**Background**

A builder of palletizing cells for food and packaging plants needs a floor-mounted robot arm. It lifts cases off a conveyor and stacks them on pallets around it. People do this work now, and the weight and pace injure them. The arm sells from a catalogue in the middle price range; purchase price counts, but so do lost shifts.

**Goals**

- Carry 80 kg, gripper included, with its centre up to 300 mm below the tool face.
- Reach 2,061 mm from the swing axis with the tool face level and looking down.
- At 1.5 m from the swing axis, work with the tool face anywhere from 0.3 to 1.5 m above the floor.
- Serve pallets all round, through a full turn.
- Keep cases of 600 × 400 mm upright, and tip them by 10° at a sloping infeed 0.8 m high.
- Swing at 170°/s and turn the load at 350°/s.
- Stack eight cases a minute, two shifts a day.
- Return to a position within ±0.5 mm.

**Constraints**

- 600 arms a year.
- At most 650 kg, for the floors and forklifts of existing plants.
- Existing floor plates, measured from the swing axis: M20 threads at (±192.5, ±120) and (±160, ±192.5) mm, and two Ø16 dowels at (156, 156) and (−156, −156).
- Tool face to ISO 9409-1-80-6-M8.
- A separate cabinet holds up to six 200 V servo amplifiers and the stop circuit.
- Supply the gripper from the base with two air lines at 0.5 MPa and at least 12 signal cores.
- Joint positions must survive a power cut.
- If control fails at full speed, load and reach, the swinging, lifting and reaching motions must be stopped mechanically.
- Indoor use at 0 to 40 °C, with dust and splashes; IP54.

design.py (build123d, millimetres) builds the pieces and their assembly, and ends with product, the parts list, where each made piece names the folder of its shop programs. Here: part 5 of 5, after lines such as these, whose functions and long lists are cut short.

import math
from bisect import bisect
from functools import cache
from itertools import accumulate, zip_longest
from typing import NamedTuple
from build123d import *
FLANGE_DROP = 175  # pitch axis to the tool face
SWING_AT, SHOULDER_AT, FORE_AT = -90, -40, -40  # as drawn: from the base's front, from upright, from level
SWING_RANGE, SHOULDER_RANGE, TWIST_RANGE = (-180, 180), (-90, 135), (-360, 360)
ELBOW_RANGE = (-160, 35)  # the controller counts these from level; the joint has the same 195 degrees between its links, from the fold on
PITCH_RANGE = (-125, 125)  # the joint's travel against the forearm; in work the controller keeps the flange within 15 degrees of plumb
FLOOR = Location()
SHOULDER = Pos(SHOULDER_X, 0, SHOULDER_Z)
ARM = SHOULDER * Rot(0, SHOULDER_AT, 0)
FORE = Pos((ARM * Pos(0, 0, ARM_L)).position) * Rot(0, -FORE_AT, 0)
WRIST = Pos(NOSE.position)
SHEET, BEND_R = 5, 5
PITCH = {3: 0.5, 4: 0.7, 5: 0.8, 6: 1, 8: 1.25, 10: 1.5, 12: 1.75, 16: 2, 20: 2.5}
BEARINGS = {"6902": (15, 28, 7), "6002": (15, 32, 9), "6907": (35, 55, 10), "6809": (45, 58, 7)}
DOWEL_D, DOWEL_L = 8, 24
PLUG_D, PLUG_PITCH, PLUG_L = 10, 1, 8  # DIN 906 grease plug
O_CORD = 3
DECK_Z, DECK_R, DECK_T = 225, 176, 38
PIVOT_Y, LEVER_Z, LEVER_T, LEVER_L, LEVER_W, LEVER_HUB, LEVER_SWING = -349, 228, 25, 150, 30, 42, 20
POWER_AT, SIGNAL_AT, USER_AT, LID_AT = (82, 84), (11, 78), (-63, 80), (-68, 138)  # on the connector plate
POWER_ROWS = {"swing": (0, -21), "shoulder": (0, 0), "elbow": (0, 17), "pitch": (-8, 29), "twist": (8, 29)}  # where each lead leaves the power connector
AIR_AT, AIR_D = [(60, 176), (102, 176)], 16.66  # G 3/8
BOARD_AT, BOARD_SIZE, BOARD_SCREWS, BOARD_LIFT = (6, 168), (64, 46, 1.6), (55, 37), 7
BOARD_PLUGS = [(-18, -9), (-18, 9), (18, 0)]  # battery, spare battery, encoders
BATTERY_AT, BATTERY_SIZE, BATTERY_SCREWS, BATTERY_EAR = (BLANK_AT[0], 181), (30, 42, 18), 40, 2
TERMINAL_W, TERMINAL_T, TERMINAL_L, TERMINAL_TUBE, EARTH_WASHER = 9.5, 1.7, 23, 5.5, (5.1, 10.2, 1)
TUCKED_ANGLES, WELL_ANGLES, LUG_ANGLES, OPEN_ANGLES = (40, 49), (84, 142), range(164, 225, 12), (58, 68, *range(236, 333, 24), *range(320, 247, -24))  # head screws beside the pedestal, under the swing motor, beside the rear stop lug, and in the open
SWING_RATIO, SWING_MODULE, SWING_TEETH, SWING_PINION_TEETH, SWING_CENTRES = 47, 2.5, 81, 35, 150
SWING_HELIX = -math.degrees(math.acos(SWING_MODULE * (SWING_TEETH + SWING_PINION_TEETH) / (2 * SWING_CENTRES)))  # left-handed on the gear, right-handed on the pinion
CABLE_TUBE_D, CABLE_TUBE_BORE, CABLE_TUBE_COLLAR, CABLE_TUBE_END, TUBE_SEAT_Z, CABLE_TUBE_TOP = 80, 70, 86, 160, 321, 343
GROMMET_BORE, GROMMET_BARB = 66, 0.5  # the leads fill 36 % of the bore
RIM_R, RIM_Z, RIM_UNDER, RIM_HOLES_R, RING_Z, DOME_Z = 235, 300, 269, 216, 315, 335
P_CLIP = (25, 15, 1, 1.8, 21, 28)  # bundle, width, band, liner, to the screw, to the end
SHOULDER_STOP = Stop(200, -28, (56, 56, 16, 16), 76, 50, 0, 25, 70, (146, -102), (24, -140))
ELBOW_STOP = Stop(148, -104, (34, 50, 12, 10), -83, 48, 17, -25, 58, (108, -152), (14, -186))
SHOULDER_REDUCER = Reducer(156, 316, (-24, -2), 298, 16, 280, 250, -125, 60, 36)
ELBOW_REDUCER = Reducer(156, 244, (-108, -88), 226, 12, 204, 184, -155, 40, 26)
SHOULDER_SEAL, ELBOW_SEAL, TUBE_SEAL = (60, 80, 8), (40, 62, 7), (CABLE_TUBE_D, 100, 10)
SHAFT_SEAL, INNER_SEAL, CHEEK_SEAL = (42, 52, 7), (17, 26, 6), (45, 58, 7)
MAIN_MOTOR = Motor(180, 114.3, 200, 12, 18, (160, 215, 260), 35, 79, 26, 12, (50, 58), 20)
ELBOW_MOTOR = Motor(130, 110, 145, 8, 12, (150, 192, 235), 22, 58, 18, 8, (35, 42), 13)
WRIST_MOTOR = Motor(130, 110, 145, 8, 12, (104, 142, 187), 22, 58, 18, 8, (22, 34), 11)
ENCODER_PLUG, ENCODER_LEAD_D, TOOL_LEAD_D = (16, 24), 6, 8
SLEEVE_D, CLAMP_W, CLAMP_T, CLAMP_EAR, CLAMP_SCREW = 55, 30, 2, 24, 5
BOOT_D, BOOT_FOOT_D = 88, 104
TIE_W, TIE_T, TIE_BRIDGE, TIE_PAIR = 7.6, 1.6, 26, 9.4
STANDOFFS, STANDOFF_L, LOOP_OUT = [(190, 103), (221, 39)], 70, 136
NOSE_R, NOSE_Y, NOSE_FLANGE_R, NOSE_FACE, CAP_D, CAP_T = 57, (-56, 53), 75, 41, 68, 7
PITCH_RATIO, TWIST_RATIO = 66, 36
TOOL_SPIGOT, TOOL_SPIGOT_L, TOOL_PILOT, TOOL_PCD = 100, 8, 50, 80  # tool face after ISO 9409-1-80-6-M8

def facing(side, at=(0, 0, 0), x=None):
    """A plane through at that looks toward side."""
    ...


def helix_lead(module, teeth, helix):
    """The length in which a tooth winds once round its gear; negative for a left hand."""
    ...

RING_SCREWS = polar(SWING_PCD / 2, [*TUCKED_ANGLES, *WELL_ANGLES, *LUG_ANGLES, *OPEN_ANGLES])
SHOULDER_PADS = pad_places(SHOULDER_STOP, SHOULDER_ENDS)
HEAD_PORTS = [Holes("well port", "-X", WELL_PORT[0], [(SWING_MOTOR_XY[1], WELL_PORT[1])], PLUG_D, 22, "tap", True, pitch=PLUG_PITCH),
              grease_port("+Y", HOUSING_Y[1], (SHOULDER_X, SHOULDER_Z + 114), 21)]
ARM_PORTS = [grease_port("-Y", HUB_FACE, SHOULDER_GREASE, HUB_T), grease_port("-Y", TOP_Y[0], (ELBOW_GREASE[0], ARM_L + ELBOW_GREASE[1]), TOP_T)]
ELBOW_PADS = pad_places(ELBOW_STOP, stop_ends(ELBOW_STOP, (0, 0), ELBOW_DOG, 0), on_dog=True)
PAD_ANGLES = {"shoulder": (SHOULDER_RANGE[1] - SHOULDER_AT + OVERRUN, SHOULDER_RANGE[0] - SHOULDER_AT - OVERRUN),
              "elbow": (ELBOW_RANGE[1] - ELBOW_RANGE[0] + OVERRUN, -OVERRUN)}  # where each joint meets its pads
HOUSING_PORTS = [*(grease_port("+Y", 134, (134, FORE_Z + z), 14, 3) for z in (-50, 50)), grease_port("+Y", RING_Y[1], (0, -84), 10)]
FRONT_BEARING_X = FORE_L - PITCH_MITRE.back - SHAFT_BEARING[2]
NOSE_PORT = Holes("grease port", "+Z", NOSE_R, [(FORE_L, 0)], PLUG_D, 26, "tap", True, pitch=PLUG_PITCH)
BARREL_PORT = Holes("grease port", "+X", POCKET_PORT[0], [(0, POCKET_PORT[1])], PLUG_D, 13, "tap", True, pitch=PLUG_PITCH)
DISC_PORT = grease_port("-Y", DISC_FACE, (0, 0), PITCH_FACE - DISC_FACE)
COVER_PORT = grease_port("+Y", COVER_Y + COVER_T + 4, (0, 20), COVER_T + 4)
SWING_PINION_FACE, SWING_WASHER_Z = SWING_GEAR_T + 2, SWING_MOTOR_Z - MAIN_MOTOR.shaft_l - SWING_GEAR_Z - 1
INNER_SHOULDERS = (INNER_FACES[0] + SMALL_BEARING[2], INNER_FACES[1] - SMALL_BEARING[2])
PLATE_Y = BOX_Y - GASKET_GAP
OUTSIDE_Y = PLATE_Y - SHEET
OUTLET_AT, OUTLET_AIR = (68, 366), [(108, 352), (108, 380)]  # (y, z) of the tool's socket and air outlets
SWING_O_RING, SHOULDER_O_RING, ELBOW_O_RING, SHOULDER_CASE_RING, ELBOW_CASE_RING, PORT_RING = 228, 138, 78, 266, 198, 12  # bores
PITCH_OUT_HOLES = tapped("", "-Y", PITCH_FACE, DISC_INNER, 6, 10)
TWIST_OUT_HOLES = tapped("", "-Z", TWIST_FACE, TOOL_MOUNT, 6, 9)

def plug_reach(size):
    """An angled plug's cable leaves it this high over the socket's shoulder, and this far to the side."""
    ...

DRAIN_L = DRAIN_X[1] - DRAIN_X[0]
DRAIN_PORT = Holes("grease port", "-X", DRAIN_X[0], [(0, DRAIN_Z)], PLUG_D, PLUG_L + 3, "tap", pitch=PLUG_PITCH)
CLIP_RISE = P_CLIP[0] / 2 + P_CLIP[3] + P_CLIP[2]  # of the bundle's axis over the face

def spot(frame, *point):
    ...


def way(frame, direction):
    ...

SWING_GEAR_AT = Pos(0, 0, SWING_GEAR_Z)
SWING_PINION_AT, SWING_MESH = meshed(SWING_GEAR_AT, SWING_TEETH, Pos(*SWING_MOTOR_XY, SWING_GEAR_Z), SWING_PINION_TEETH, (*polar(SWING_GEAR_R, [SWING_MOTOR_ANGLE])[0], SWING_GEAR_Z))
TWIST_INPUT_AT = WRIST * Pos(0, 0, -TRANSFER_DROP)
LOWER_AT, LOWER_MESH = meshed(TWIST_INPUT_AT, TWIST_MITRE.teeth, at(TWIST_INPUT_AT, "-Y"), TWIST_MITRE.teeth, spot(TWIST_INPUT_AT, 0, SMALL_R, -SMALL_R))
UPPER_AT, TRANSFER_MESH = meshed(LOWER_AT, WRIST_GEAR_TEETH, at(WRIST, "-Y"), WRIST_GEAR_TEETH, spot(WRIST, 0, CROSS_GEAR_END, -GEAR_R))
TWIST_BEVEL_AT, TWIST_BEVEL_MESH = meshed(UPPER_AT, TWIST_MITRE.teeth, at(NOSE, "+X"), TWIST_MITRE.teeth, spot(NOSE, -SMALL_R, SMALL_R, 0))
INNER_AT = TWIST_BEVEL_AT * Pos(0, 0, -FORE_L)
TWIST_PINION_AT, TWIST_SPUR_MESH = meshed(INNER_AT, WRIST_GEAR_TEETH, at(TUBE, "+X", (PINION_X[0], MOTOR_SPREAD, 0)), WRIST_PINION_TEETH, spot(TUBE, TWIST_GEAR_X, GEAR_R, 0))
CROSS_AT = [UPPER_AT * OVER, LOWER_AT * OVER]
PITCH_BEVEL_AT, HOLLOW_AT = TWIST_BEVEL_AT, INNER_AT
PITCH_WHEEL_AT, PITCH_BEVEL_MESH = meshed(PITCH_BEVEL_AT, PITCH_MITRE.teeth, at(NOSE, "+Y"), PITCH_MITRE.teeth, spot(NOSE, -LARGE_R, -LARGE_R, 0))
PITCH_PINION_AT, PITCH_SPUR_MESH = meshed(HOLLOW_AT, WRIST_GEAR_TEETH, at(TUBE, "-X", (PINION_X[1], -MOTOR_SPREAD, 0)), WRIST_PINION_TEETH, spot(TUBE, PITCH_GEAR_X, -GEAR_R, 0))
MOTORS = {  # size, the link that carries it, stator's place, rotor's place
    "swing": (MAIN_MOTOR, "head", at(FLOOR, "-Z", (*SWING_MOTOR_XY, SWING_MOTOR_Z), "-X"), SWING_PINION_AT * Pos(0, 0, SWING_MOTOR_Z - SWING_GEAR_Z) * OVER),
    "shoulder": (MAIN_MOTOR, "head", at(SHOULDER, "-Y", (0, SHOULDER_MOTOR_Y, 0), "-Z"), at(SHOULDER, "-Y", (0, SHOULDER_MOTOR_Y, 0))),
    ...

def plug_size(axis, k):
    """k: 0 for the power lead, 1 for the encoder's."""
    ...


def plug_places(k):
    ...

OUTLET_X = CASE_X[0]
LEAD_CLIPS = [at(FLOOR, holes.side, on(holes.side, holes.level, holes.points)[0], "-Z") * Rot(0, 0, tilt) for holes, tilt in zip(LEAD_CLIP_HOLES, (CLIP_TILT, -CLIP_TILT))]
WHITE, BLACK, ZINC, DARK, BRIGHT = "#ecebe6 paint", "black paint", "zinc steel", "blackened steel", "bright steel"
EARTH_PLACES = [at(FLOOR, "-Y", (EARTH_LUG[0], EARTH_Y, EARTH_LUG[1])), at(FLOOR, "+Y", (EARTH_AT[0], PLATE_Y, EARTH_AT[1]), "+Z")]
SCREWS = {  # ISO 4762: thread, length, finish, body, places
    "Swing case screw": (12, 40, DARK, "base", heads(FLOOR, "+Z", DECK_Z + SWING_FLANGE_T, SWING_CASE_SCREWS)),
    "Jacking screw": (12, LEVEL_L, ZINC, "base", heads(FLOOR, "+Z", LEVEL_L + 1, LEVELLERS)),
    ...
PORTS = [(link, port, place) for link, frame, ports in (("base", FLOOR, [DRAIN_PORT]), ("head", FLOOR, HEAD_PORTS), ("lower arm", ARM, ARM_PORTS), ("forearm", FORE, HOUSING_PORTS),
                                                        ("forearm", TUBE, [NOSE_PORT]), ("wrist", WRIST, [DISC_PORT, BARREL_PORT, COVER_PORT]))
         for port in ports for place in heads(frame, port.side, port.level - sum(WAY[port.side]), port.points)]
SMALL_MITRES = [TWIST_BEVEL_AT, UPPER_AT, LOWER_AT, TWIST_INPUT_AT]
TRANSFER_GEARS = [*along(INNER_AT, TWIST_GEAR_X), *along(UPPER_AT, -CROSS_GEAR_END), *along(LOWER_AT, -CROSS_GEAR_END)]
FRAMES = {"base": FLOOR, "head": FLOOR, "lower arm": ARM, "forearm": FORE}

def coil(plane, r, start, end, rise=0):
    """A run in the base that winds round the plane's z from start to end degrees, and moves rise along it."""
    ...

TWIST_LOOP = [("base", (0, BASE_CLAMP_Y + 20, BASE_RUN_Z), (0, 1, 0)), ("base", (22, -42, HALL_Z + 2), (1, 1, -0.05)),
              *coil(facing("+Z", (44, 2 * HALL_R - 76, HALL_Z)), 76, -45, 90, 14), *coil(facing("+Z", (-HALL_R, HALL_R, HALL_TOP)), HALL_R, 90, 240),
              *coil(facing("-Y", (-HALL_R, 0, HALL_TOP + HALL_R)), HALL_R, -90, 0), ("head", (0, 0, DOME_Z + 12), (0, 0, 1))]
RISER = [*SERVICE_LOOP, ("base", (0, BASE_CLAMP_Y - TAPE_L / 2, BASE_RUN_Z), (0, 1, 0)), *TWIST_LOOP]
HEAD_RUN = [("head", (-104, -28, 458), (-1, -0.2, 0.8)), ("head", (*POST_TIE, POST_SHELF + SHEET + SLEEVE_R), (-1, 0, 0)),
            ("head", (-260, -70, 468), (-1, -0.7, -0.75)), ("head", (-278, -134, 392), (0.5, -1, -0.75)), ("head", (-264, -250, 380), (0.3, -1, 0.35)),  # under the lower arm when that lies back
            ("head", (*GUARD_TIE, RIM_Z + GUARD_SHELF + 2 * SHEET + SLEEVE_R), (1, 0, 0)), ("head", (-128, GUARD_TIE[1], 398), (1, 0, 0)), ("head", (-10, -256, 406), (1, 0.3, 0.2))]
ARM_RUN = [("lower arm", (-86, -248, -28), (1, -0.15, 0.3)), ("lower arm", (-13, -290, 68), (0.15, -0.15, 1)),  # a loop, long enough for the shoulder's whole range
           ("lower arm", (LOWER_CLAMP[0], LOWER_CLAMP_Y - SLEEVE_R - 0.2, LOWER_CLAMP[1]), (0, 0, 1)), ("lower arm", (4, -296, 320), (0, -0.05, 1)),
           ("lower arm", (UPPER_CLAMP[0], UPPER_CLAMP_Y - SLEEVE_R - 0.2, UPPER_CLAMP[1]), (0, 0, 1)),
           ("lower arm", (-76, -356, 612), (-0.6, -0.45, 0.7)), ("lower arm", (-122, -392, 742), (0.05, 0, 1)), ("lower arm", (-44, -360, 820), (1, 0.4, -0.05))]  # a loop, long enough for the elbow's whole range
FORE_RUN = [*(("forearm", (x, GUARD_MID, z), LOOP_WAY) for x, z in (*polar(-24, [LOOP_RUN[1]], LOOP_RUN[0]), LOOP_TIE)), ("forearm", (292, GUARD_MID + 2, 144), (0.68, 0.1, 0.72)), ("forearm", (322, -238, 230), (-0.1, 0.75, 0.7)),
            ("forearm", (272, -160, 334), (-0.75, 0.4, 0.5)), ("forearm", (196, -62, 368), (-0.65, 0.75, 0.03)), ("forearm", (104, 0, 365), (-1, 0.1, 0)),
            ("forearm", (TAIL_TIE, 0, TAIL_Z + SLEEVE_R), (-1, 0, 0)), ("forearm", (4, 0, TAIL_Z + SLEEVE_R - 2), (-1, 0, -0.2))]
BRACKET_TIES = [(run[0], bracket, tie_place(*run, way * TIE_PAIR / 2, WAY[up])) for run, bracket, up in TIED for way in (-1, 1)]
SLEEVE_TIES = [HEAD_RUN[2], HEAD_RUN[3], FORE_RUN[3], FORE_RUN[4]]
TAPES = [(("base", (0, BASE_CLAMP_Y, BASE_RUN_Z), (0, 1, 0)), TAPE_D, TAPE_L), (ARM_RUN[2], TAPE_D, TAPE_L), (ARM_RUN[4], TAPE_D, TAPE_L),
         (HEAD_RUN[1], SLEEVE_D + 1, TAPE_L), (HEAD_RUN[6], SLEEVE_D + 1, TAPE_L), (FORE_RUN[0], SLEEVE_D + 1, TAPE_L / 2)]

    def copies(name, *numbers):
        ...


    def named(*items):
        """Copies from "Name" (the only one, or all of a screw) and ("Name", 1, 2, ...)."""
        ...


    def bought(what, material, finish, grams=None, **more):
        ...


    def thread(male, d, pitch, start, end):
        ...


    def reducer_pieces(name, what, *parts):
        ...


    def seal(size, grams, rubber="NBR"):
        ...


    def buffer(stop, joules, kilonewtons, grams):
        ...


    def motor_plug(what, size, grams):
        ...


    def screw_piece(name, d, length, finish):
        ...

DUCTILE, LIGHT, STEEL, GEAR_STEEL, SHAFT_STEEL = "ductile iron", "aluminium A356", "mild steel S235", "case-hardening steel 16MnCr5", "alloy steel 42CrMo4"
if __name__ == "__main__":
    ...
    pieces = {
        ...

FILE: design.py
        **reducer_pieces("Pitch", f"flat cycloidal reducer with main bearings, {PITCH_RATIO} to 1, 412 N m", ("case", DARK, 1650, []), ("output", BRIGHT, 2700, [PITCH_OUT_HOLES]), ("input", BRIGHT, 560, [])),
        **reducer_pieces("Twist", f"flat cycloidal reducer with main bearings, {TWIST_RATIO} to 1, 206 N m", ("case", WHITE, 1180, []), ("output", BRIGHT, 1950, [TWIST_OUT_HOLES]), ("input", BRIGHT, 110, [])),
        **{f"{name} bearing {ring} ring": {"bought": f"BEARING {size}"} for name, size in (("Small", "6902"), ("Cross", "6002")) for ring in ("inner", "outer")},
        **{f"{name} bearing {ring} ring": bought(f"sealed ball bearing {size}-2RS, %d x %d x %d" % BEARINGS[size], "bearing steel 100Cr6", BRIGHT, grams)
           for name, size, masses in (("Shaft", "6907", (26, 48)), ("Cheek", "6809", (16, 24))) for ring, grams in zip(("inner", "outer"), masses)},
        "Shoulder seal": seal(SHOULDER_SEAL, 35, "FKM"), "Elbow seal": seal(ELBOW_SEAL, 24, "FKM"),  # their lips run at 14 and 9 m/s
        "Cable tube seal": seal(TUBE_SEAL, 58), "Hollow shaft seal": seal(SHAFT_SEAL, 11), "Inner shaft seal": seal(INNER_SEAL, 5), "Cheek seal": seal(CHEEK_SEAL, 15),
        "Stop pad": buffer(SHOULDER_STOP, 2600, 130, 190), "Elbow stop pad": buffer(ELBOW_STOP, 750, 42, 65),
        "Lead clip": bought("rubber-lined P-clip DIN 3016 %d x %d" % P_CLIP[:2], STEEL, ZINC, 18),
        "Drain pipe": bought(f"grease nipple extension M10x1, male and female, {DRAIN_L} long, steel", STEEL, ZINC,
                             threads=thread(True, PLUG_D, PLUG_PITCH, (0, 0, 0), (0, 0, -PLUG_L)) + thread(False, PLUG_D, PLUG_PITCH, (0, 0, DRAIN_L), (0, 0, DRAIN_L - DRAIN_PORT.depth))),
        "Cable grommet": bought(f"snap-in cable grommet {GROMMET_BORE} x {CABLE_TUBE_BORE}, flanged, of hard smooth polyamide with a rounded mouth", "PA6", "black plastic", 22),
        "Nose cap": bought(f"sealing end cap {CAP_D} x {CAP_T}, nbr on steel", "rubber", WHITE, 35),
        **{f"{name} O-ring": {"bought": f"ORING {bore}x{O_CORD}"} for name, bore in (("Swing", SWING_O_RING), ("Shoulder", SHOULDER_O_RING), ("Elbow", ELBOW_O_RING),
                                                                                     ("Shoulder case", SHOULDER_CASE_RING), ("Elbow case", ELBOW_CASE_RING), ("Grease port", PORT_RING))},
        "Wave spring": bought("wave spring washer for a bore of 55, 54.6 x 47 x 0.6, 110 N", "spring steel", BRIGHT, flexible=True), "Wave spring shim": bought("shim ring DIN 988 45 x 55 x 0.5", "spring steel", BRIGHT),
        "Earth terminal": bought("bare ring terminal 6 mm2, M5", "copper, tinned", "tin", 2.2), "Earth washer": bought("toothed contact washer M5, 5.1 x 10.2 x 1", "spring steel", ZINC),
        "Jacking nut": {"bought": "ISO4035 M12", "finish": ZINC},
        "Pitch key": bought("parallel key DIN6885-3 A 6 x 4 x 14, steel C45", "steel C45", BRIGHT), "Mitre key": bought("parallel key DIN6885 B 5 x 5 x 14, steel C45", "steel C45", BRIGHT),
        "Transfer key": bought("parallel key DIN6885 A 5 x 5 x 18, steel C45", "steel C45", BRIGHT), "Shim": bought("shim ring DIN 988 15 x 21 x 1", "spring steel", BRIGHT),
        "Wheel shim": bought("shim ring DIN 988 35 x 45 x 1", "spring steel", BRIGHT), "Seat shim": bought("shim ring DIN 988 45 x 55 x 1", "spring steel", BRIGHT),
        "Large circlip": bought("shaft circlip DIN 471 35 x 1.5, groove 33 x 1.6", "spring steel", DARK), "Bore circlip": bought("bore circlip DIN 472 55 x 2, groove 58 x 2.15", "spring steel", DARK),
        **{name: bought("shaft circlip DIN 471 15 x 1, groove 14.3 x 1.1", "spring steel", DARK) for name in ("Mitre circlip", "Transfer circlip")},
        "Dowel": {"bought": f"ISO2338 {DOWEL_D}x{DOWEL_L}"},
        "Swing pinion washer": bought("large washer ISO 7094 M12, 13.5 x 44 x 4", STEEL, ZINC), "Wrist pinion washer": bought("large washer ISO 7094 M8, 9 x 28 x 3", STEEL, ZINC),
        "Bracket spacer": bought("spacer sleeve 6.6 x 14 x 10, steel", STEEL, ZINC), "Board spacer": bought("spacer sleeve 3.2 x 6 x 7, nylon", "PA6", "white plastic"),
        "Guard standoff": bought(f"hexagon standoff M6 x {STANDOFF_L}, female-female, 10 across flats, steel", STEEL, DARK, threads=thread(False, 6, 1, (0, 0, 0), (0, 0, STANDOFF_L))),
        "Grease plug": bought("taper screw plug DIN906 M10x1, steel, hexagon socket 5", STEEL, ZINC, threads=thread(True, PLUG_D, PLUG_PITCH, (0, 0, 0), (0, 0, -PLUG_L))),
        "Eye plug": bought(f"flat point set screw ISO 4026 M10 x {PLUG_L}, steel, hexagon socket 5, self-locking by a nylon patch DIN 267-28", STEEL, WHITE, threads=thread(True, 10, PITCH[10], (0, 0, 0), (0, 0, -PLUG_L))),
        "Power connector": bought("rectangular panel connector, 500 V, 6 modules with 6 contacts of 120 A, 3 of 50 A, 6 of 25 A and 10 of 5 A, earth in the frame, keyed, with flange gasket", "aluminium A380", "#8b8b86 paint", 420),
        "Encoder connector": bought("rectangular panel connector, 40 contacts, 50 V 5 A, keyed, with flange gasket", "aluminium A380", "#8b8b86 paint", 160),
        "User connector": bought("circular panel connector with dust cap and flange gasket, shell 20, 17 contacts, 250 V 3 A", "aluminium A380", BLACK, 70),
        "Air union": bought("bulkhead air union G3/8, 10 bar", "brass C360", "brass", threads=thread(True, AIR_D, 1.337, (0, 0, 0), (0, 0, -20))),
        "Air union nut": bought("lock nut G3/8", "brass C360", "brass", threads=thread(False, AIR_D, 1.337, (0, 0, -SHEET), (0, 0, -SHEET - 6))),
        "Encoder battery": bought("lithium thionyl chloride encoder battery pack 3.6 V 4 Ah, primary, in a flanged case, with lead and keyed plug", "PVC", "#5a3f8c plastic", 45),
        "Main power plug": motor_plug("angled motor plug, shell 32, 6 contacts, 500 V 120 A, keyed", MAIN_MOTOR.plug, 380),
        "Elbow power plug": motor_plug("angled motor plug, shell 22, 6 contacts, 500 V 46 A, keyed", ELBOW_MOTOR.plug, 190),
        "Power plug": motor_plug("angled motor plug, 6 contacts, 500 V 30 A, keyed", WRIST_MOTOR.plug, 110),
        "Encoder plug": motor_plug("angled encoder plug, 10 contacts, keyed", ENCODER_PLUG, 45),
        "Bracket tie": bought(f"harness tie, nylon, {TIE_W} x {TIE_T}, drawn round sleeve and bracket", "PA6", "#efe9d2 plastic", 4, flexible=True),
        **{name: screw_piece(name, *size[:3]) for name, size in SCREWS.items()},
    }

    def fixed_parts(name, k):
        return [(f"{name} motor {part}", k) for part in ("stator", "brake", "encoder")]

    def small_mitre(k):
        return [("Twist mitre gear", k), ("Mitre key", k), ("Mitre circlip", k)]

    def transfer(k):
        return [("Transfer gear", k), ("Transfer key", k), ("Transfer circlip", k), ("Shim", 2 * k - 1, 2 * k)]

    bodies = {
        "base": named("Base"),
        "stop lever": named("Stop lever"),
        "head": named("Turning head", "Swing reducer carrier", "Swing O-ring", "Cable tube", ("Cable grommet", 1, 2), ("Lead clip", 1, 2), ("Stop pad", 1, 2), ("Rim block", 1, 2), "Harness post", "Harness guard", *fixed_parts("Main", 1), *fixed_parts("Main", 2),
                      ("Main power plug", 1, 2), ("Encoder plug", 1, 2), "Shoulder reducer case", "Shoulder case O-ring", "Shoulder seal"),
        "swing input": named("Swing reducer input", "Swing gear"),
        "swing rotor": named(("Main motor rotor", 1), "Swing pinion", "Swing pinion washer"),
        "shoulder rotor": named(("Main motor rotor", 2), "Shoulder reducer input gear"),
        "lower arm": named("Lower arm", "Shoulder reducer carrier", "Elbow reducer carrier", "Shoulder O-ring", "Elbow O-ring", "Grease port O-ring", ("Bracket spacer", 1, 2, 3, 4),
                           "Lower bracket", "Upper bracket", ("Harness clamp", 1, 2), ("Elbow stop pad", 1, 2)),
        "forearm": named("Elbow housing", "Forearm", "Motor plate", "Elbow reducer case", "Elbow seal", *fixed_parts("Elbow", 1), *fixed_parts("Wrist", 1), *fixed_parts("Wrist", 2), "Elbow power plug", ("Power plug", 1, 2),
                         ("Encoder plug", 3, 4, 5), ("Dowel", 1, 2, 3), "Loop bracket", ("Guard standoff", 1, 2), "Loop guard", "Side bracket", "Top bracket", "Tail strip", "Outlet plate", ("User connector", 2),
                         ("Air union", 3, 4), ("Air union nut", 3, 4), "Nose cap", ("Shaft bearing outer ring", 1, 2), ("Hollow shaft seal", 1, 2), "Pitch reducer case", "Cheek bearing outer ring",
                         "Elbow case O-ring", "Wave spring", "Wave spring shim", ("Seat shim", 1, 2), "Bore circlip", "Cheek seal", "Eye plug"),
        "elbow rotor": named("Elbow motor rotor", "Elbow reducer input gear"),
        "pitch rotor": named(("Wrist motor rotor", 1), ("Wrist pinion", 1), ("Wrist pinion washer", 1)),
        "twist rotor": named(("Wrist motor rotor", 2), ("Wrist pinion", 2), ("Wrist pinion washer", 2)),
        "hollow shaft": named("Hollow shaft", "Pitch gear", ("Pitch mitre gear", 1), ("Pitch key", 1, 2), ("Large circlip", 1, 2), ("Shaft bearing inner ring", 1, 2), ("Small bearing outer ring", 1, 2),
                              ("Inner shaft seal", 1, 2)),
        "inner shaft": named("Inner shaft", *small_mitre(1), *transfer(1), ("Small bearing inner ring", 1, 2)),
        "pitch input": named("Pitch reducer input", ("Pitch mitre gear", 2), ("Pitch key", 3), ("Large circlip", 3), ("Wheel shim", 1, 2)),
        "wrist": named("Wrist body", "Side disc", "Pitch reducer output", "Cover gasket", "Side cover", ("Bearing sleeve", 1, 2), ("Cross bearing outer ring", 1, 2, 3, 4), "Cheek bearing inner ring", "Twist reducer case"),
        "upper cross shaft": named(("Cross shaft", 1), *small_mitre(2), *transfer(2), ("Cross bearing inner ring", 1, 2)),
        "lower cross shaft": named(("Cross shaft", 2), *small_mitre(3), *transfer(3), ("Cross bearing inner ring", 3, 4)),
        "twist input": named("Twist reducer input", *small_mitre(4)),
        "flange": named("Tool flange", "Twist reducer output"),
    }
    for name, (_, _, _, link, _) in SCREWS.items():
        bodies[link] += copies(name)
    for name, links in (("Grease plug", [port[0] for port in PORTS]), ("Bracket tie", [tie[0] for tie in BRACKET_TIES])):
        for k, link in enumerate(links, 1):
            bodies[link] += copies(name, k)

    def hinge(name, link, moves, place, axis="+Z", point=(0, 0, 0), **more):
        return {"name": name, "type": "hinge", "on": link, "moves": moves, "at": list(spot(place, *point)), "axis": way(place, axis), **more}

    def shaft(name, link, place, z=0):
        return hinge(name, link, name, place, point=(0, 0, z))

    def couple(follows, drive, ratio, follower, driver, **more):
        return {"follows": follows, "drive": drive, "ratio": ratio, "between": named(follower, driver), **more}

    def press(*pairs):
        return [[*named(a, b), "press"] for a, b in pairs]

    small_shafts = ["Inner shaft", ("Cross shaft", 1), ("Cross shaft", 2), "Twist reducer input"]

    circlips = [((name, k), carrier) for name, shafts in (("Large circlip", ["Hollow shaft", "Hollow shaft", "Pitch reducer input"]), ("Mitre circlip", small_shafts), ("Transfer circlip", small_shafts[:3]))
                for k, carrier in enumerate(shafts, 1)]

    # ------------------------------------------------------------ order of assembly
    def first(*items):
        return {"put": named(*items)}

    def fit(frame, side, travel, *items):
        return {"put": [c for item in items for c in ([item] if item[0] == "@" else named(item))], "from": way(frame, side), "travel": travel}

    def drive_in(name, *numbers):
        _, length, _, _, places = SCREWS[name]
        return fit(places[numbers[0] - 1 if numbers else 0], "+Z", length + 25, (name, *numbers))

    def plug(*ports):
        return [fit(place, "+Z", 20, ("Grease plug", k)) for k, (_, port, place) in enumerate(PORTS, 1) if port in ports]

    def group(name, *steps_):
        return {"group": name, "steps": list(steps_)}

    def keyed(place, side, gear, key, *behind):
        """Key in from the side, gear over it, shim and circlip on the end."""
        return [fit(place, "+X", 12, key), fit(place, side, 45, gear), *[fit(place, side, 15, item) for item in behind]]

    def keyed_in_nose(place, gear, key, clip):
        """The same through the nose: the key goes along the shaft, and drops into its seat."""
        path = [[4 * v for v in way(place, "+X")], [100 * v for v in way(place, "+Z")]]
        return [{"put": named(key), "path": path}, fit(place, "+Z", 100, gear), fit(place, "+Z", 75, clip)]

    def mitre_on(k):
        return keyed(SMALL_MITRES[k - 1], "+Z", *small_mitre(k))

    def transfer_on(k):
        return [fit(TRANSFER_GEARS[k - 1], "-Z", 35, ("Shim", 1 if k == 1 else 2 * k)), *keyed(TRANSFER_GEARS[k - 1], "-Z", *transfer(k)[:3])]

    def bearing(name, k):
        return (f"{name} bearing inner ring", k), (f"{name} bearing outer ring", k)

    def motor_group(axis, name, k, *carried):
        rotor = MOTORS[axis][3]
        return group(f"{axis} motor", first(*fixed_parts(name, k), (f"{name} motor rotor", k)), *[drive_in(item) if item in SCREWS else fit(rotor, "+Z", 90, item) for item in carried])

    def cartridge(k):
        place = CROSS_AT[k - 1]
        return group(f"cross shaft {k}", first(("Bearing sleeve", k)), fit(place, "+Z", 20, *bearing("Cross", 2 * k)), fit(place, "-Z", 90, ("Cross shaft", k)), fit(place, "-Z", 30, *bearing("Cross", 2 * k - 1)),
                     fit(place, "-Z", 20, ("Shim", 2 * k + 1)), *mitre_on(k + 1))

    order = [
        first("Base"), fit(FLOOR, "+Z", 20, ("Jacking nut", 1, 2, 3, 4)), drive_in("Jacking screw"),
        fit(FLOOR, "-Y", 50, ("Earth washer", 1)), fit(FLOOR, "-Y", 50, ("Earth terminal", 1)), drive_in("Earth screw", 1),
        fit(FLOOR, "+Z", 200, ("Harness clamp", 3)), drive_in("Base clamp screw"),
        fit(FLOOR, "+Z", 40, "Stop lever"), fit(FLOOR, "+Z", 50, "Stop pin"), drive_in("Stop pin screw"), drive_in("Blanking screw"),
        group("swing reducer", first("Swing reducer case", "Swing reducer carrier", "Swing reducer input"), fit(FLOOR, "-Z", 20, "Cable tube seal"), fit(FLOOR, "+Z", 40, "Swing O-ring"),
              fit(FLOOR, "+Z", 30, "Swing gear"), drive_in("Swing gear screw")),
        fit(FLOOR, "+Z", 100, "@swing reducer"), drive_in("Swing case screw"), fit(FLOOR, "-X", 60, "Drain pipe"), *plug(DRAIN_PORT),
        group("head", first("Turning head"), fit(FLOOR, "-Z", 120, "Cable tube")), fit(FLOOR, "+Z", 160, "@head"),
        {"put": copies("Head screw")[:len(TUCKED_ANGLES)], "path": [[0, 0, 62], [0, 200, 0]]}, drive_in("Head screw", *range(len(TUCKED_ANGLES) + 1, len(RING_SCREWS) + 1)),
        fit(FLOOR, "-Y", 20, ("Rim block", 1, 2)), drive_in("Block screw"),
        fit(FLOOR, "+Y", 60, "Shoulder seal"), *[fit(place, "+Z", 20, ("Stop pad", k)) for k, place in enumerate(SHOULDER_PADS, 1)],
        group("shoulder reducer", first("Shoulder reducer case", "Shoulder reducer carrier"), fit(FLOOR, "-Y", 15, "Shoulder O-ring"), fit(FLOOR, "+Y", 15, "Shoulder case O-ring")),
        fit(FLOOR, "-Y", 60, "@shoulder reducer"), drive_in("Shoulder case screw"), *plug(*HEAD_PORTS),
        motor_group("shoulder", "Main", 2, "Shoulder reducer input gear", "Shoulder input screw"), fit(FLOOR, "+Y", 220, "@shoulder motor"), drive_in("Shoulder motor screw"),
        motor_group("swing", "Main", 1, "Swing pinion", "Swing pinion washer", "Swing pinion screw"),
        {"put": ["@swing motor"], "path": [[0, 0, SWING_PINION_FACE], [0, 0, 460]], "lead": helix_lead(SWING_MODULE, SWING_PINION_TEETH, -SWING_HELIX), "at": list(SWING_PINION_AT.position)},
        drive_in("Swing motor screw"), *[step for k, place in enumerate(LEAD_CLIPS, 1) for step in (fit(place, "+Z", 15, ("Lead clip", k)), drive_in("Clip screw", k))],
        fit(FLOOR, "+Z", 30, "Harness post"), fit(FLOOR, "+Z", 30, "Harness guard"), drive_in("Post screw"),
        fit(FLOOR, "-Y", 110, "Lower arm"), drive_in("Shoulder hub screw"), drive_in("Large shoulder hub screw"),
        *[fit(ARM * place, "+Z", 20, ("Elbow stop pad", k)) for k, place in enumerate(ELBOW_PADS, 1)],
        group("elbow reducer", first("Elbow reducer case", "Elbow reducer carrier"), fit(FLOOR, "-Y", 15, "Elbow O-ring", "Grease port O-ring"), fit(FLOOR, "+Y", 15, "Elbow case O-ring")),
        motor_group("elbow", "Elbow", 1, "Elbow reducer input gear", "Elbow input screw"),
        group("elbow", first("Elbow housing"), fit(FLOOR, "+Y", 50, "Elbow seal"), fit(FLOOR, "-Y", 60, "@elbow reducer"), drive_in("Elbow case screw"), *plug(*HOUSING_PORTS),
              fit(FLOOR, "+Y", 160, "@elbow motor"), drive_in("Elbow motor screw"), fit(FORE, "-X", 90, ("Hollow shaft seal", 1)), fit(FORE, "-X", 20, ("Dowel", 1, 2)), fit(FORE, "+X", 20, ("Dowel", 3))),
        fit(FLOOR, "+Y", 70, "@elbow"), drive_in("Elbow hub screw"), drive_in("Small elbow hub screw"), *plug(*ARM_PORTS), fit(FLOOR, "-Y", 20, "Eye plug"),
        group("drive shafts", first("Hollow shaft"), fit(FORE, "+X", 920, "Inner shaft"), fit(FORE, "+X", 40, ("Inner shaft seal", 2)), fit(FORE, "-X", 50, ("Inner shaft seal", 1)),
              fit(FORE, "+X", 30, *bearing("Small", 2)), fit(FORE, "-X", 40, *bearing("Small", 1)), fit(FORE, "+X", 25, ("Shim", 2))),
        cartridge(1), cartridge(2),
        group("pitch reducer", first("Pitch reducer case", "Pitch reducer output", "Pitch reducer input"), fit(PITCH_WHEEL_AT, "+Z", 40, ("Wheel shim", 1)),
              *keyed(PITCH_WHEEL_AT, "+Z", ("Pitch mitre gear", 2), ("Pitch key", 3), ("Wheel shim", 2), ("Large circlip", 3))),
        group("twist reducer", first("Twist reducer case", "Twist reducer output", "Twist reducer input"), *mitre_on(4)),
        group("forearm", first("Forearm"), fit(FORE, "+X", 130, ("Hollow shaft seal", 2)), fit(FORE, "+X", 120, ("Seat shim", 1)), fit(FORE, "+X", 120, *bearing("Shaft", 2)),
              fit(FORE, "+X", 110, ("Seat shim", 2)), fit(FORE, "+X", 110, "Bore circlip"), fit(FORE, "-X", 750, "@drive shafts"),
              *keyed_in_nose(PITCH_BEVEL_AT, ("Pitch mitre gear", 1), ("Pitch key", 2), ("Large circlip", 2)), *keyed_in_nose(TWIST_BEVEL_AT, *small_mitre(1)),
              fit(FORE, "+X", 25, "Nose cap"), fit(FLOOR, "+Y", 30, *bearing("Cheek", 1)), fit(FLOOR, "+Y", 15, "Cheek seal")),
        fit(FORE, "+X", 230, "@forearm"), drive_in("Forearm screw"),
        fit(FLOOR, "-Z", 220, "Wrist body"), fit(FLOOR, "-Y", 90, "@pitch reducer"), drive_in("Pitch case screw"),
        fit(FLOOR, "+Y", 100, "@cross shaft 1"), fit(FLOOR, "+Y", 100, "@cross shaft 2"), drive_in("Sleeve screw"), fit(FLOOR, "-Y", 30, "Side disc"), drive_in("Disc screw"),
        *transfer_on(2), *transfer_on(3), fit(FLOOR, "+Y", 15, "Cover gasket"), fit(FLOOR, "+Y", 15, "Side cover"), drive_in("Cover screw"),
        fit(FLOOR, "-Z", 80, "@twist reducer"), drive_in("Twist case screw"), fit(FLOOR, "-Z", 20, "Tool flange"), drive_in("Flange screw"),
        *plug(NOSE_PORT, DISC_PORT, BARREL_PORT, COVER_PORT),
        fit(FORE, "-X", 90, "Wave spring shim"), fit(FORE, "-X", 90, "Wave spring"), fit(FORE, "-X", 90, *bearing("Shaft", 1)),
        *keyed(HOLLOW_AT, "-Z", "Pitch gear", ("Pitch key", 1), ("Large circlip", 1)), *transfer_on(1),
        fit(FORE, "-X", 30, "Motor plate"), drive_in("Motor plate screw"),
        motor_group("pitch", "Wrist", 1, ("Wrist pinion", 1), ("Wrist pinion washer", 1), "Pitch pinion screw"), fit(FORE, "-X", 90, "@pitch motor"),
        motor_group("twist", "Wrist", 2, ("Wrist pinion", 2), ("Wrist pinion washer", 2), "Twist pinion screw"), fit(FORE, "-X", 90, "@twist motor"), drive_in("Wrist motor screw"),
        fit(FLOOR, "-Y", 20, ("Bracket spacer", 1, 2, 3, 4)), fit(FLOOR, "-Y", 20, "Lower bracket", "Upper bracket"), drive_in("Arm bracket screw"),
        fit(FLOOR, "-Y", 20, ("Harness clamp", 1, 2)), drive_in("Clamp screw"),
        group("loop bracket", first("Loop bracket"), fit(FLOOR, "-Y", 20, ("Guard standoff", 1, 2)), drive_in("Standoff screw")),
        fit(FLOOR, "-Y", 20, "@loop bracket", "Side bracket"), drive_in("Side bracket screw"), fit(FLOOR, "-Y", 20, "Loop guard"), drive_in("Guard screw"),
        group("outlets", first("Outlet plate"), fit(FORE, "+X", 25, ("User connector", 2), ("Air union", 3, 4)), drive_in("Outlet screw"), fit(FORE, "-X", 25, ("Air union nut", 3, 4))),
        fit(FORE, "+Z", 60, "Top bracket", "Tail strip", "@outlets"), drive_in("Rear bracket screw"), drive_in("Top bracket screw"),
        *[fit(place, "+Z", 18, copy) for place, copy in zip(plug_places(0), (("Main power plug", 1), ("Main power plug", 2), "Elbow power plug", ("Power plug", 1), ("Power plug", 2)))],
        *[fit(place, "+Z", 18, ("Encoder plug", k)) for k, place in enumerate(plug_places(1), 1)],
        fit(FLOOR, "+Z", 40, ("Cable grommet", 1)), fit(FLOOR, "-Z", 40, ("Cable grommet", 2)), {"put": named(("Bracket tie", *range(1, len(BRACKET_TIES) + 1))), "in_place": "tied"},
        group("connector plate", first("Connector plate"), fit(FLOOR, "-Y", 30, "Power connector", "Encoder connector", ("User connector", 1), "Lid gasket", ("Air union", 1, 2)), fit(FLOOR, "-Y", 20, "Fieldbus lid", "Blanking cover"),
              fit(FLOOR, "+Y", 20, ("Earth washer", 2)), fit(FLOOR, "+Y", 20, ("Earth terminal", 2)), drive_in("Earth screw", 2),
              drive_in("Connector screw"), drive_in("Socket screw"), drive_in("Lid screw"), drive_in("Blanking cover screw"),
              fit(FLOOR, "+Y", 25, ("Air union nut", 1, 2), "Encoder battery", ("Board spacer", 1, 2, 3, 4)),
              fit(FLOOR, "+Y", 30, "Battery board"), drive_in("Battery screw"), drive_in("Board screw")),
        fit(FLOOR, "-Y", 10, "Plate gasket"), fit(FLOOR, "-Y", 200, "@connector plate"), drive_in("Plate screw"),
    ]

    # ------------------------------------------------------------ cables
    def laid(run):
        return [[link, list(spot(FRAMES[link], *point)), way(FRAMES[link], heading)] for link, point, heading in run]

    def bundled(run, radius, angle, twists=()):
        """The way of one lead that keeps its place in the bundle."""
        points, aside = [], Vector(1, 0, 0)
        for (link, point, heading), twist in zip_longest(laid(run), twists, fillvalue=0):
            ahead = Vector(heading)
            aside = (aside - ahead * aside.dot(ahead)).normalized()
            points.append([link, list(Vector(point) + aside.rotate(Axis((0, 0, 0), ahead), angle + twist) * radius), heading])
        return points

    def harnessed(run, radius, angle):
        """The same from the service loop on. The leads lie straight at the middle of the swing, so as drawn they are twisted between the base's clamp and the head."""
        down = [0, *accumulate(math.dist(a[1], b[1]) for a, b in zip(RISER[::-1], RISER[-2::-1]))]
        return bundled(RISER[::-1], radius, angle, [-SWING_AT * min(s / down[len(TWIST_LOOP) - 1], 1) for s in down])[::-1] + bundled(run, radius, angle)

    def from_plate(point, deep):
        return laid([("base", (point[0], OUTSIDE_Y + deep, point[1]), "+Y")])

    def into_plug(axis, kind):
        place, (high, out) = plug_places(kind)[list(MOTORS).index(axis)], plug_reach(plug_size(axis, kind))
        return [[MOTORS[axis][1], list(spot(place, out, 0, high)), way(place, "-X")]]

    def lead(d, finish, *parts):
        return {"d": d, "finish": finish, "through": [point for part in parts for point in part]}

    def tail(link, *points):
        return laid([(link, *point) for point in points])

    def motor_lead(axis, kind, run, place, *points):
        row = POWER_ROWS[axis] if kind == 0 else (0, 9 * (list(MOTORS).index(axis) - 2))
        contact = [u + v for u, v in zip((POWER_AT, SIGNAL_AT)[kind], row)]
        return lead((MOTORS[axis][0].lead_d, ENCODER_LEAD_D)[kind], "black rubber", from_plate(contact, 12), harnessed(run, *place), tail(MOTORS[axis][1], *points), into_plug(axis, kind))

    def clipped(k, rise):
        """A lead's point in a clip, rise over the loop's middle."""
        return tuple(spot(LEAD_CLIPS[k], -P_CLIP[4] - rise, 0, CLIP_RISE)), tuple(way(LEAD_CLIPS[k], ("-Y", "+Y")[k]))

    def band(run, d, length, finish):
        link, point, heading = run
        return lead(d, finish, tail(link, *[(tuple(Vector(point) + Vector(heading).normalized() * end), heading) for end in (-length / 2, length / 2)]))

    def on_board(plug, pole):
        return tail("base", ((BOARD_AT[0] + plug[0], PLATE_Y + BOARD_LIFT + BOARD_SIZE[2] + 7, BOARD_AT[1] - plug[1] + pole), "-Y"))

    def earth(k, z, *points):
        place = EARTH_PLACES[k] * Pos(TERMINAL_L - TERMINAL_W / 2, 0, EARTH_WASHER[2] + TERMINAL_TUBE / 2)
        return lead(5, "#9cc22b plastic", from_plate((POWER_AT[0], z), 12), tail("base", *points), [["base", list(place.position), way(place, "-X")]])

    sleeved, poles = HEAD_RUN + ARM_RUN + FORE_RUN, (("red plastic", -1.25), ("black plastic", 1.25))
    whole, tie_finish = [*sleeved, ("forearm", (-52, 0, 334), (-1, 0, -0.7))], "#efe9d2 plastic"
    cables = [
        lead(SLEEVE_D, "#858587 fabric", laid(sleeved)),
        # From the clamp to the head's clips and ties the leads are free for 1 to 1.2 m, in a loose greased sleeve as far as the tube: 170 degrees a metre on the thick ones at the ends of the swing.
        # A power lead is a loose bunch of single cores, the thickest of 6 mm, in a braid; the loops bend them to 7 diameters or more. Each is drawn as one cable
        lead(SLEEVE_D, "#858587 fabric", laid(TWIST_LOOP[:-1])),
        lead(BOOT_D, "#6f6f71 fabric", tail("head", ((-28, -20, 376), (-0.85, -0.1, 0.7)), ((-98, -28, 442), (-1, -0.12, 1)))),
        lead(BOOT_FOOT_D, "#6f6f71 fabric", tail("head", ((-2, -8, DOME_Z), (-0.1, -0.05, 1)), ((-44, -20, 388), (-0.85, -0.1, 0.7)))),
        *[band(*tape, "black rubber") for tape in TAPES], *[band(run, SLEEVE_D + 3, TIE_W, tie_finish) for run in SLEEVE_TIES],
        band(whole[-1], 50, 4, tie_finish), band(("forearm", (-122, 4, 274), (-1, 0, -1.3)), 26, 4, tie_finish), band(("forearm", (-143, 26, 205), (0, 0.4, -1)), 26, 4, tie_finish),
        earth(0, 47, ((30, PLATE_Y + 50, 27), (-1, 0.3, -0.1)), *[run[1:] for run in coil(facing("+X", (-50, -260, 70)), 42, -90, 150)]),  # with a service loop of its own
        earth(1, 121, ((64, PLATE_Y + 40, 126), (-1, 0, -0.3)), ((46, PLATE_Y + 18, 100), (0, -0.7, -1))),
        motor_lead("swing", 0, [], (12, 150), ((-51, 18, 401), (-0.9, 0.25, 0.3)), clipped(0, 3), ((-190, 85, 376), (-0.3, 0.95, 0.15))),
        motor_lead("swing", 1, [], (22, 112), ((-48, 32, 386), (-1, 0.1, 0.1)), clipped(0, -10), ((-160, 10, 396), (-0.3, -0.3, 1)), ((-156, 40, 540), (0, 0.3, 1))),
        motor_lead("shoulder", 0, [], (12, 30), ((36, 42, 396), (0.4, 0.9, 0.25)), clipped(1, 3), ((63, 151, 396), (0.55, 0.75, 0.35))),
        motor_lead("shoulder", 1, [], (22, 68), ((36, 46, 382), (0.6, 0.9, 0.15)), clipped(1, -10), ((48, 190, 378), (0, 1, 0.15)), ((62, 280, 416), (0.2, 1, 0.5))),
        motor_lead("elbow", 0, whole, (19, 270), ((-120, 0, 272), (-1, 0, -1.3)), ((-142, 22, 205), (0, 0.4, -1)), ((-130, 76, 118), (0.35, 0.5, -1))),
        motor_lead("elbow", 1, whole, (3, 270), ((-124, 9, 278), (-1, 0.1, -1.3)), ((-146, 32, 205), (0, 0.5, -1)), ((-116, 150, 108), (0.5, 0.9, -1))),
        motor_lead("pitch", 0, whole, (20, 232), ((-88, -14, 321), (-0.2, -0.75, -0.55)), ((-80, -48, 306), (0.6, -0.8, -0.15))),
        motor_lead("pitch", 1, whole, (10, 235), ((-108, -12, 300), (-1, -0.2, -0.5)), ((-134, -44, 288), (0, -1, 0))),
        motor_lead("twist", 0, whole, (20, 308), ((-76, 30, 312), (-0.35, 0.75, -0.55)), ((-68, 58, 304), (0.75, 0.65, 0.05))),
        motor_lead("twist", 1, whole, (10, 305), ((-108, 8, 302), (-1, 0.2, -0.5)), ((-134, 44, 288), (0, 1, 0))),
        lead(TOOL_LEAD_D, "black rubber", from_plate(USER_AT, 14), tail("base", ((10, PLATE_Y + 66, 52), (1, 0.25, -0.2))), harnessed(sleeved, 21, 90), tail("forearm", ((-32, 38, 348), "+Y"), ((OUTLET_X - 14, *OUTLET_AT), "+X"))),
        *[lead(TOOL_LEAD_D, "black plastic", from_plate(inlet, 20), harnessed(sleeved, 21, 200 + 140 * k), tail("forearm", ((-38, 56, 338 + 9 * k), "+Y"), ((OUTLET_X - 20, *outlet), "+X")))
          for k, (inlet, outlet) in enumerate(zip(AIR_AT, OUTLET_AIR))],
        *[lead(1.5, colour, tail("base", ((BATTERY_AT[0], PLATE_Y + BATTERY_SIZE[2], BATTERY_AT[1] + dz), "+Y"), ((-42, PLATE_Y + 46, 178 + dz), "+X")), on_board(BOARD_PLUGS[0], dz)) for colour, dz in poles],
        *[lead(1.5, colour, from_plate((SIGNAL_AT[0] + 8, SIGNAL_AT[1] + 20 - dz), 12), tail("base", ((24, PLATE_Y + 52 + dz, 134), "+Z")), on_board(BOARD_PLUGS[2], dz)) for colour, dz in poles],
    ]

    product = {
        "name": "Five-axis palletizing robot arm, 80 kg",
        "yearly": 600,
        "pieces": pieces,
        "bodies": bodies,
        # Motor flanges, the motor plate, the blanking cover and the forearm's and wrist's spigots go together with a film of liquid gasket, which is neither drawn nor a join
        "joins": [
            *press(("Cable tube", "Turning head"), ("Cable tube seal", "Swing reducer case"), ("Shoulder seal", "Turning head"),
                   ("Elbow seal", "Elbow housing"), (("Hollow shaft seal", 1), "Elbow housing"), (("Hollow shaft seal", 2), "Forearm"), ("Cheek seal", "Forearm"),
                   ("Nose cap", "Forearm"), *[(("Dowel", k), "Elbow housing") for k in (1, 2, 3)], (("Shaft bearing outer ring", 2), "Forearm"), ("Cheek bearing outer ring", "Forearm"),
                   *[((name, k), "Hollow shaft") for name in ("Small bearing outer ring", "Inner shaft seal") for k in (1, 2)],
                   *[(("Cross bearing outer ring", k), ("Bearing sleeve", (k + 1) // 2)) for k in (1, 2, 3, 4)]),
            *[[*named(clip, shaft_), "snap"] for clip, shaft_ in [*circlips, ("Bore circlip", "Forearm"), *[(("Cable grommet", k), "Cable tube") for k in (1, 2)]]],
            *[[f"Bracket tie-{k}", f"{tie[1]}-1", "tie"] for k, tie in enumerate(BRACKET_TIES, 1)],
        ],
        "joints": [
            hinge("swing", "base", "head", FLOOR, point=(0, 0, DECK_Z), range=[a - SWING_AT for a in SWING_RANGE]),
            hinge("shoulder", "head", "lower arm", SHOULDER, "+Y", (0, -65, 0), range=[a - SHOULDER_AT for a in SHOULDER_RANGE]),
            hinge("elbow", "lower arm", "forearm", FORE, "-Y", (0, -120, 0), range=[0, ELBOW_RANGE[1] - ELBOW_RANGE[0]]),
            hinge("pitch", "forearm", "wrist", WRIST, "-Y", (0, -80, 0), range=[a + 90 + FORE_AT for a in PITCH_RANGE]),
            hinge("twist", "wrist", "flange", WRIST, "-Z", (0, 0, -140), range=list(TWIST_RANGE)),
            hinge("stop lever", "base", "stop lever", FLOOR, point=(0, PIVOT_Y, LEVER_Z + LEVER_T / 2), range=[0, 2 * LEVER_SWING]),
            shaft("swing input", "head", SWING_GEAR_AT, -50), shaft("swing rotor", "head", SWING_PINION_AT, 150),
            shaft("shoulder rotor", "head", MOTORS["shoulder"][3], -80), shaft("elbow rotor", "forearm", MOTORS["elbow"][3], -70),
            shaft("pitch input", "forearm", PITCH_WHEEL_AT, -60), shaft("hollow shaft", "forearm", HOLLOW_AT, FRONT_BEARING_X), shaft("pitch rotor", "forearm", PITCH_PINION_AT, 100),
            shaft("twist input", "wrist", TWIST_INPUT_AT, -32), shaft("lower cross shaft", "wrist", LOWER_AT, -46), shaft("upper cross shaft", "wrist", UPPER_AT, -46),
            shaft("inner shaft", "forearm", INNER_AT, INNER_SHOULDERS[1]), shaft("twist rotor", "forearm", TWIST_PINION_AT, -60),
        ],
        # The upper cross shaft lies on the pitch axis, so the inner shaft and the twist motor also turn once for each turn of pitch; the controller adds that.
        "couples": [
            couple("swing input", "swing", SWING_RATIO, "Swing reducer input", "Swing reducer case", unit=True),
            couple("swing rotor", "swing input", SWING_MESH, "Swing pinion", "Swing gear"),
            couple("shoulder rotor", "shoulder", -SHOULDER_REDUCER.ratio, "Shoulder reducer input gear", "Shoulder reducer carrier", unit=True),
            couple("elbow rotor", "elbow", -ELBOW_REDUCER.ratio, "Elbow reducer input gear", "Elbow reducer carrier", unit=True),
            couple("pitch input", "pitch", PITCH_RATIO, "Pitch reducer input", "Pitch reducer output", unit=True),
            couple("hollow shaft", "pitch input", PITCH_BEVEL_MESH, ("Pitch mitre gear", 1), ("Pitch mitre gear", 2)),
            couple("pitch rotor", "hollow shaft", PITCH_SPUR_MESH, ("Wrist pinion", 1), "Pitch gear"),
            couple("twist input", "twist", TWIST_RATIO, "Twist reducer input", "Twist reducer output", unit=True),
            couple("lower cross shaft", "twist input", LOWER_MESH, ("Twist mitre gear", 3), ("Twist mitre gear", 4)),
            couple("upper cross shaft", "lower cross shaft", TRANSFER_MESH, ("Transfer gear", 2), ("Transfer gear", 3)),
            couple("inner shaft", "upper cross shaft", TWIST_BEVEL_MESH, ("Twist mitre gear", 1), ("Twist mitre gear", 2)),
            couple("twist rotor", "inner shaft", TWIST_SPUR_MESH, ("Wrist pinion", 2), ("Transfer gear", 1)),
        ],
        "followers": [{"joint": "stop lever", "between": ["Stop lever-1", "Turning head-1"], "pushed": True}],
        "stops": [*[{"joint": "stop lever", "at": angle, "between": ["Stop lever-1", "Base-1"]} for angle in (0, 2 * LEVER_SWING)],
                  *[{"joint": joint, "at": angle, "between": named(link, (name, k))} for joint, link, name in (("shoulder", "Lower arm", "Stop pad"), ("elbow", "Elbow housing", "Elbow stop pad"))
                    for k, angle in enumerate(PAD_ANGLES[joint], 1)]],
        "drives": [  # none is rated above its reducer, or above its motor through gearing of 80 % efficiency
            {"joint": "swing", "by": named(("Main motor stator", 1), ("Main motor rotor", 1)), "rated": 2450, "peak": 6100, "speed": 170, "brake": True},
            {"joint": "shoulder", "by": named(("Main motor stator", 2), ("Main motor rotor", 2)), "rated": 3540, "peak": 8860, "speed": 170, "brake": True},
            {"joint": "elbow", "by": named("Elbow motor stator", "Elbow motor rotor"), "rated": 1430, "peak": 3580, "speed": 170, "brake": True},
            {"joint": "pitch", "by": named(("Wrist motor stator", 1), ("Wrist motor rotor", 1)), "rated": 408, "peak": 1000, "speed": 170, "brake": True},
            {"joint": "twist", "by": named(("Wrist motor stator", 2), ("Wrist motor rotor", 2)), "rated": 206, "peak": 515, "speed": 350, "brake": True, "with": "pitch"},
        ],
        "tools": [{"on": "Tool flange-1", "at": list(spot(WRIST, 0, 0, -FLANGE_DROP)), "payload_kg": 80}],
        # The amplifiers, the brake outputs and the stop circuit are in the cabinet; the robot's wiring ends at the connector plate.
        # Motor rails: one amplifier for each axis, 200 V three-phase, 4 kVA in all, through the power connector and that motor's power lead (U, V, W, earth):
        #   swing and shoulder 40 A, 100 A peak, 4 x 10 mm2, on contacts of 120 A; elbow 17 A, 42 A peak, 4 x 2.5 mm2, on 46 and 50 A; pitch and twist 7.5 A, 20 A peak, 4 x 1.5 mm2, on 25 and 30 A.
        #   All are wound for about 0.7 N m an ampere, so that their back EMF at the axes' top speeds is 190 V at most. Rated torque is for moves; the top speeds are reached at less.
        # Earth: 6 mm2 from the power connector to the base and to the connector plate, each on a screw of its own; head and elbow housing are earthed through their motors' frames.
        # Brake rail: 24 V from the cabinet's five brake outputs, 1.1 A on the main axes and 0.5 A on the others, on one pair in each power lead. Brakes hold without current.
        # Encoder rail: 5 V, 0.3 A each, from the amplifiers through the encoder connector; each encoder lead has a supply pair, a data pair and a battery pair.
        # Battery rail: 3.6 V, 0.5 mA in all, from the pack through the battery board to the battery pairs; the board's second socket takes a fresh pack during a change.
        # Tool: 17 cores of 3 A from user connector to user connector, and two air lines of 0.5 MPa.
        # Stop circuit: stop buttons, gate switch and enabling switch open two contactors in the cabinet, which cut all motor rails and the brake rail.
        "cables": cables,
        "order": order,
        "show": [
            {"move": {"shoulder": 45, "elbow": 75, "pitch": -30}, "seconds": 1.2},
            {"move": {"shoulder": 85, "elbow": 70, "pitch": 15}, "seconds": 0.9},
            {"move": {"shoulder": 40, "elbow": 100, "pitch": -60}, "seconds": 1},
            {"move": {"swing": 185, "twist": 180}, "seconds": 1.5},
            {"move": {"shoulder": 75, "elbow": 95, "pitch": -20}, "seconds": 0.8},
            {"move": {"swing": 0, "shoulder": 0, "elbow": 0, "pitch": 0, "twist": 0}, "seconds": 1.6},
        ],
        "stands": False,
        "mounted": named("Base"),
        "spec": {"grams": 550000, "mates": [["Tool flange-1", f"PCD {TOOL_PCD}"]]},
    }
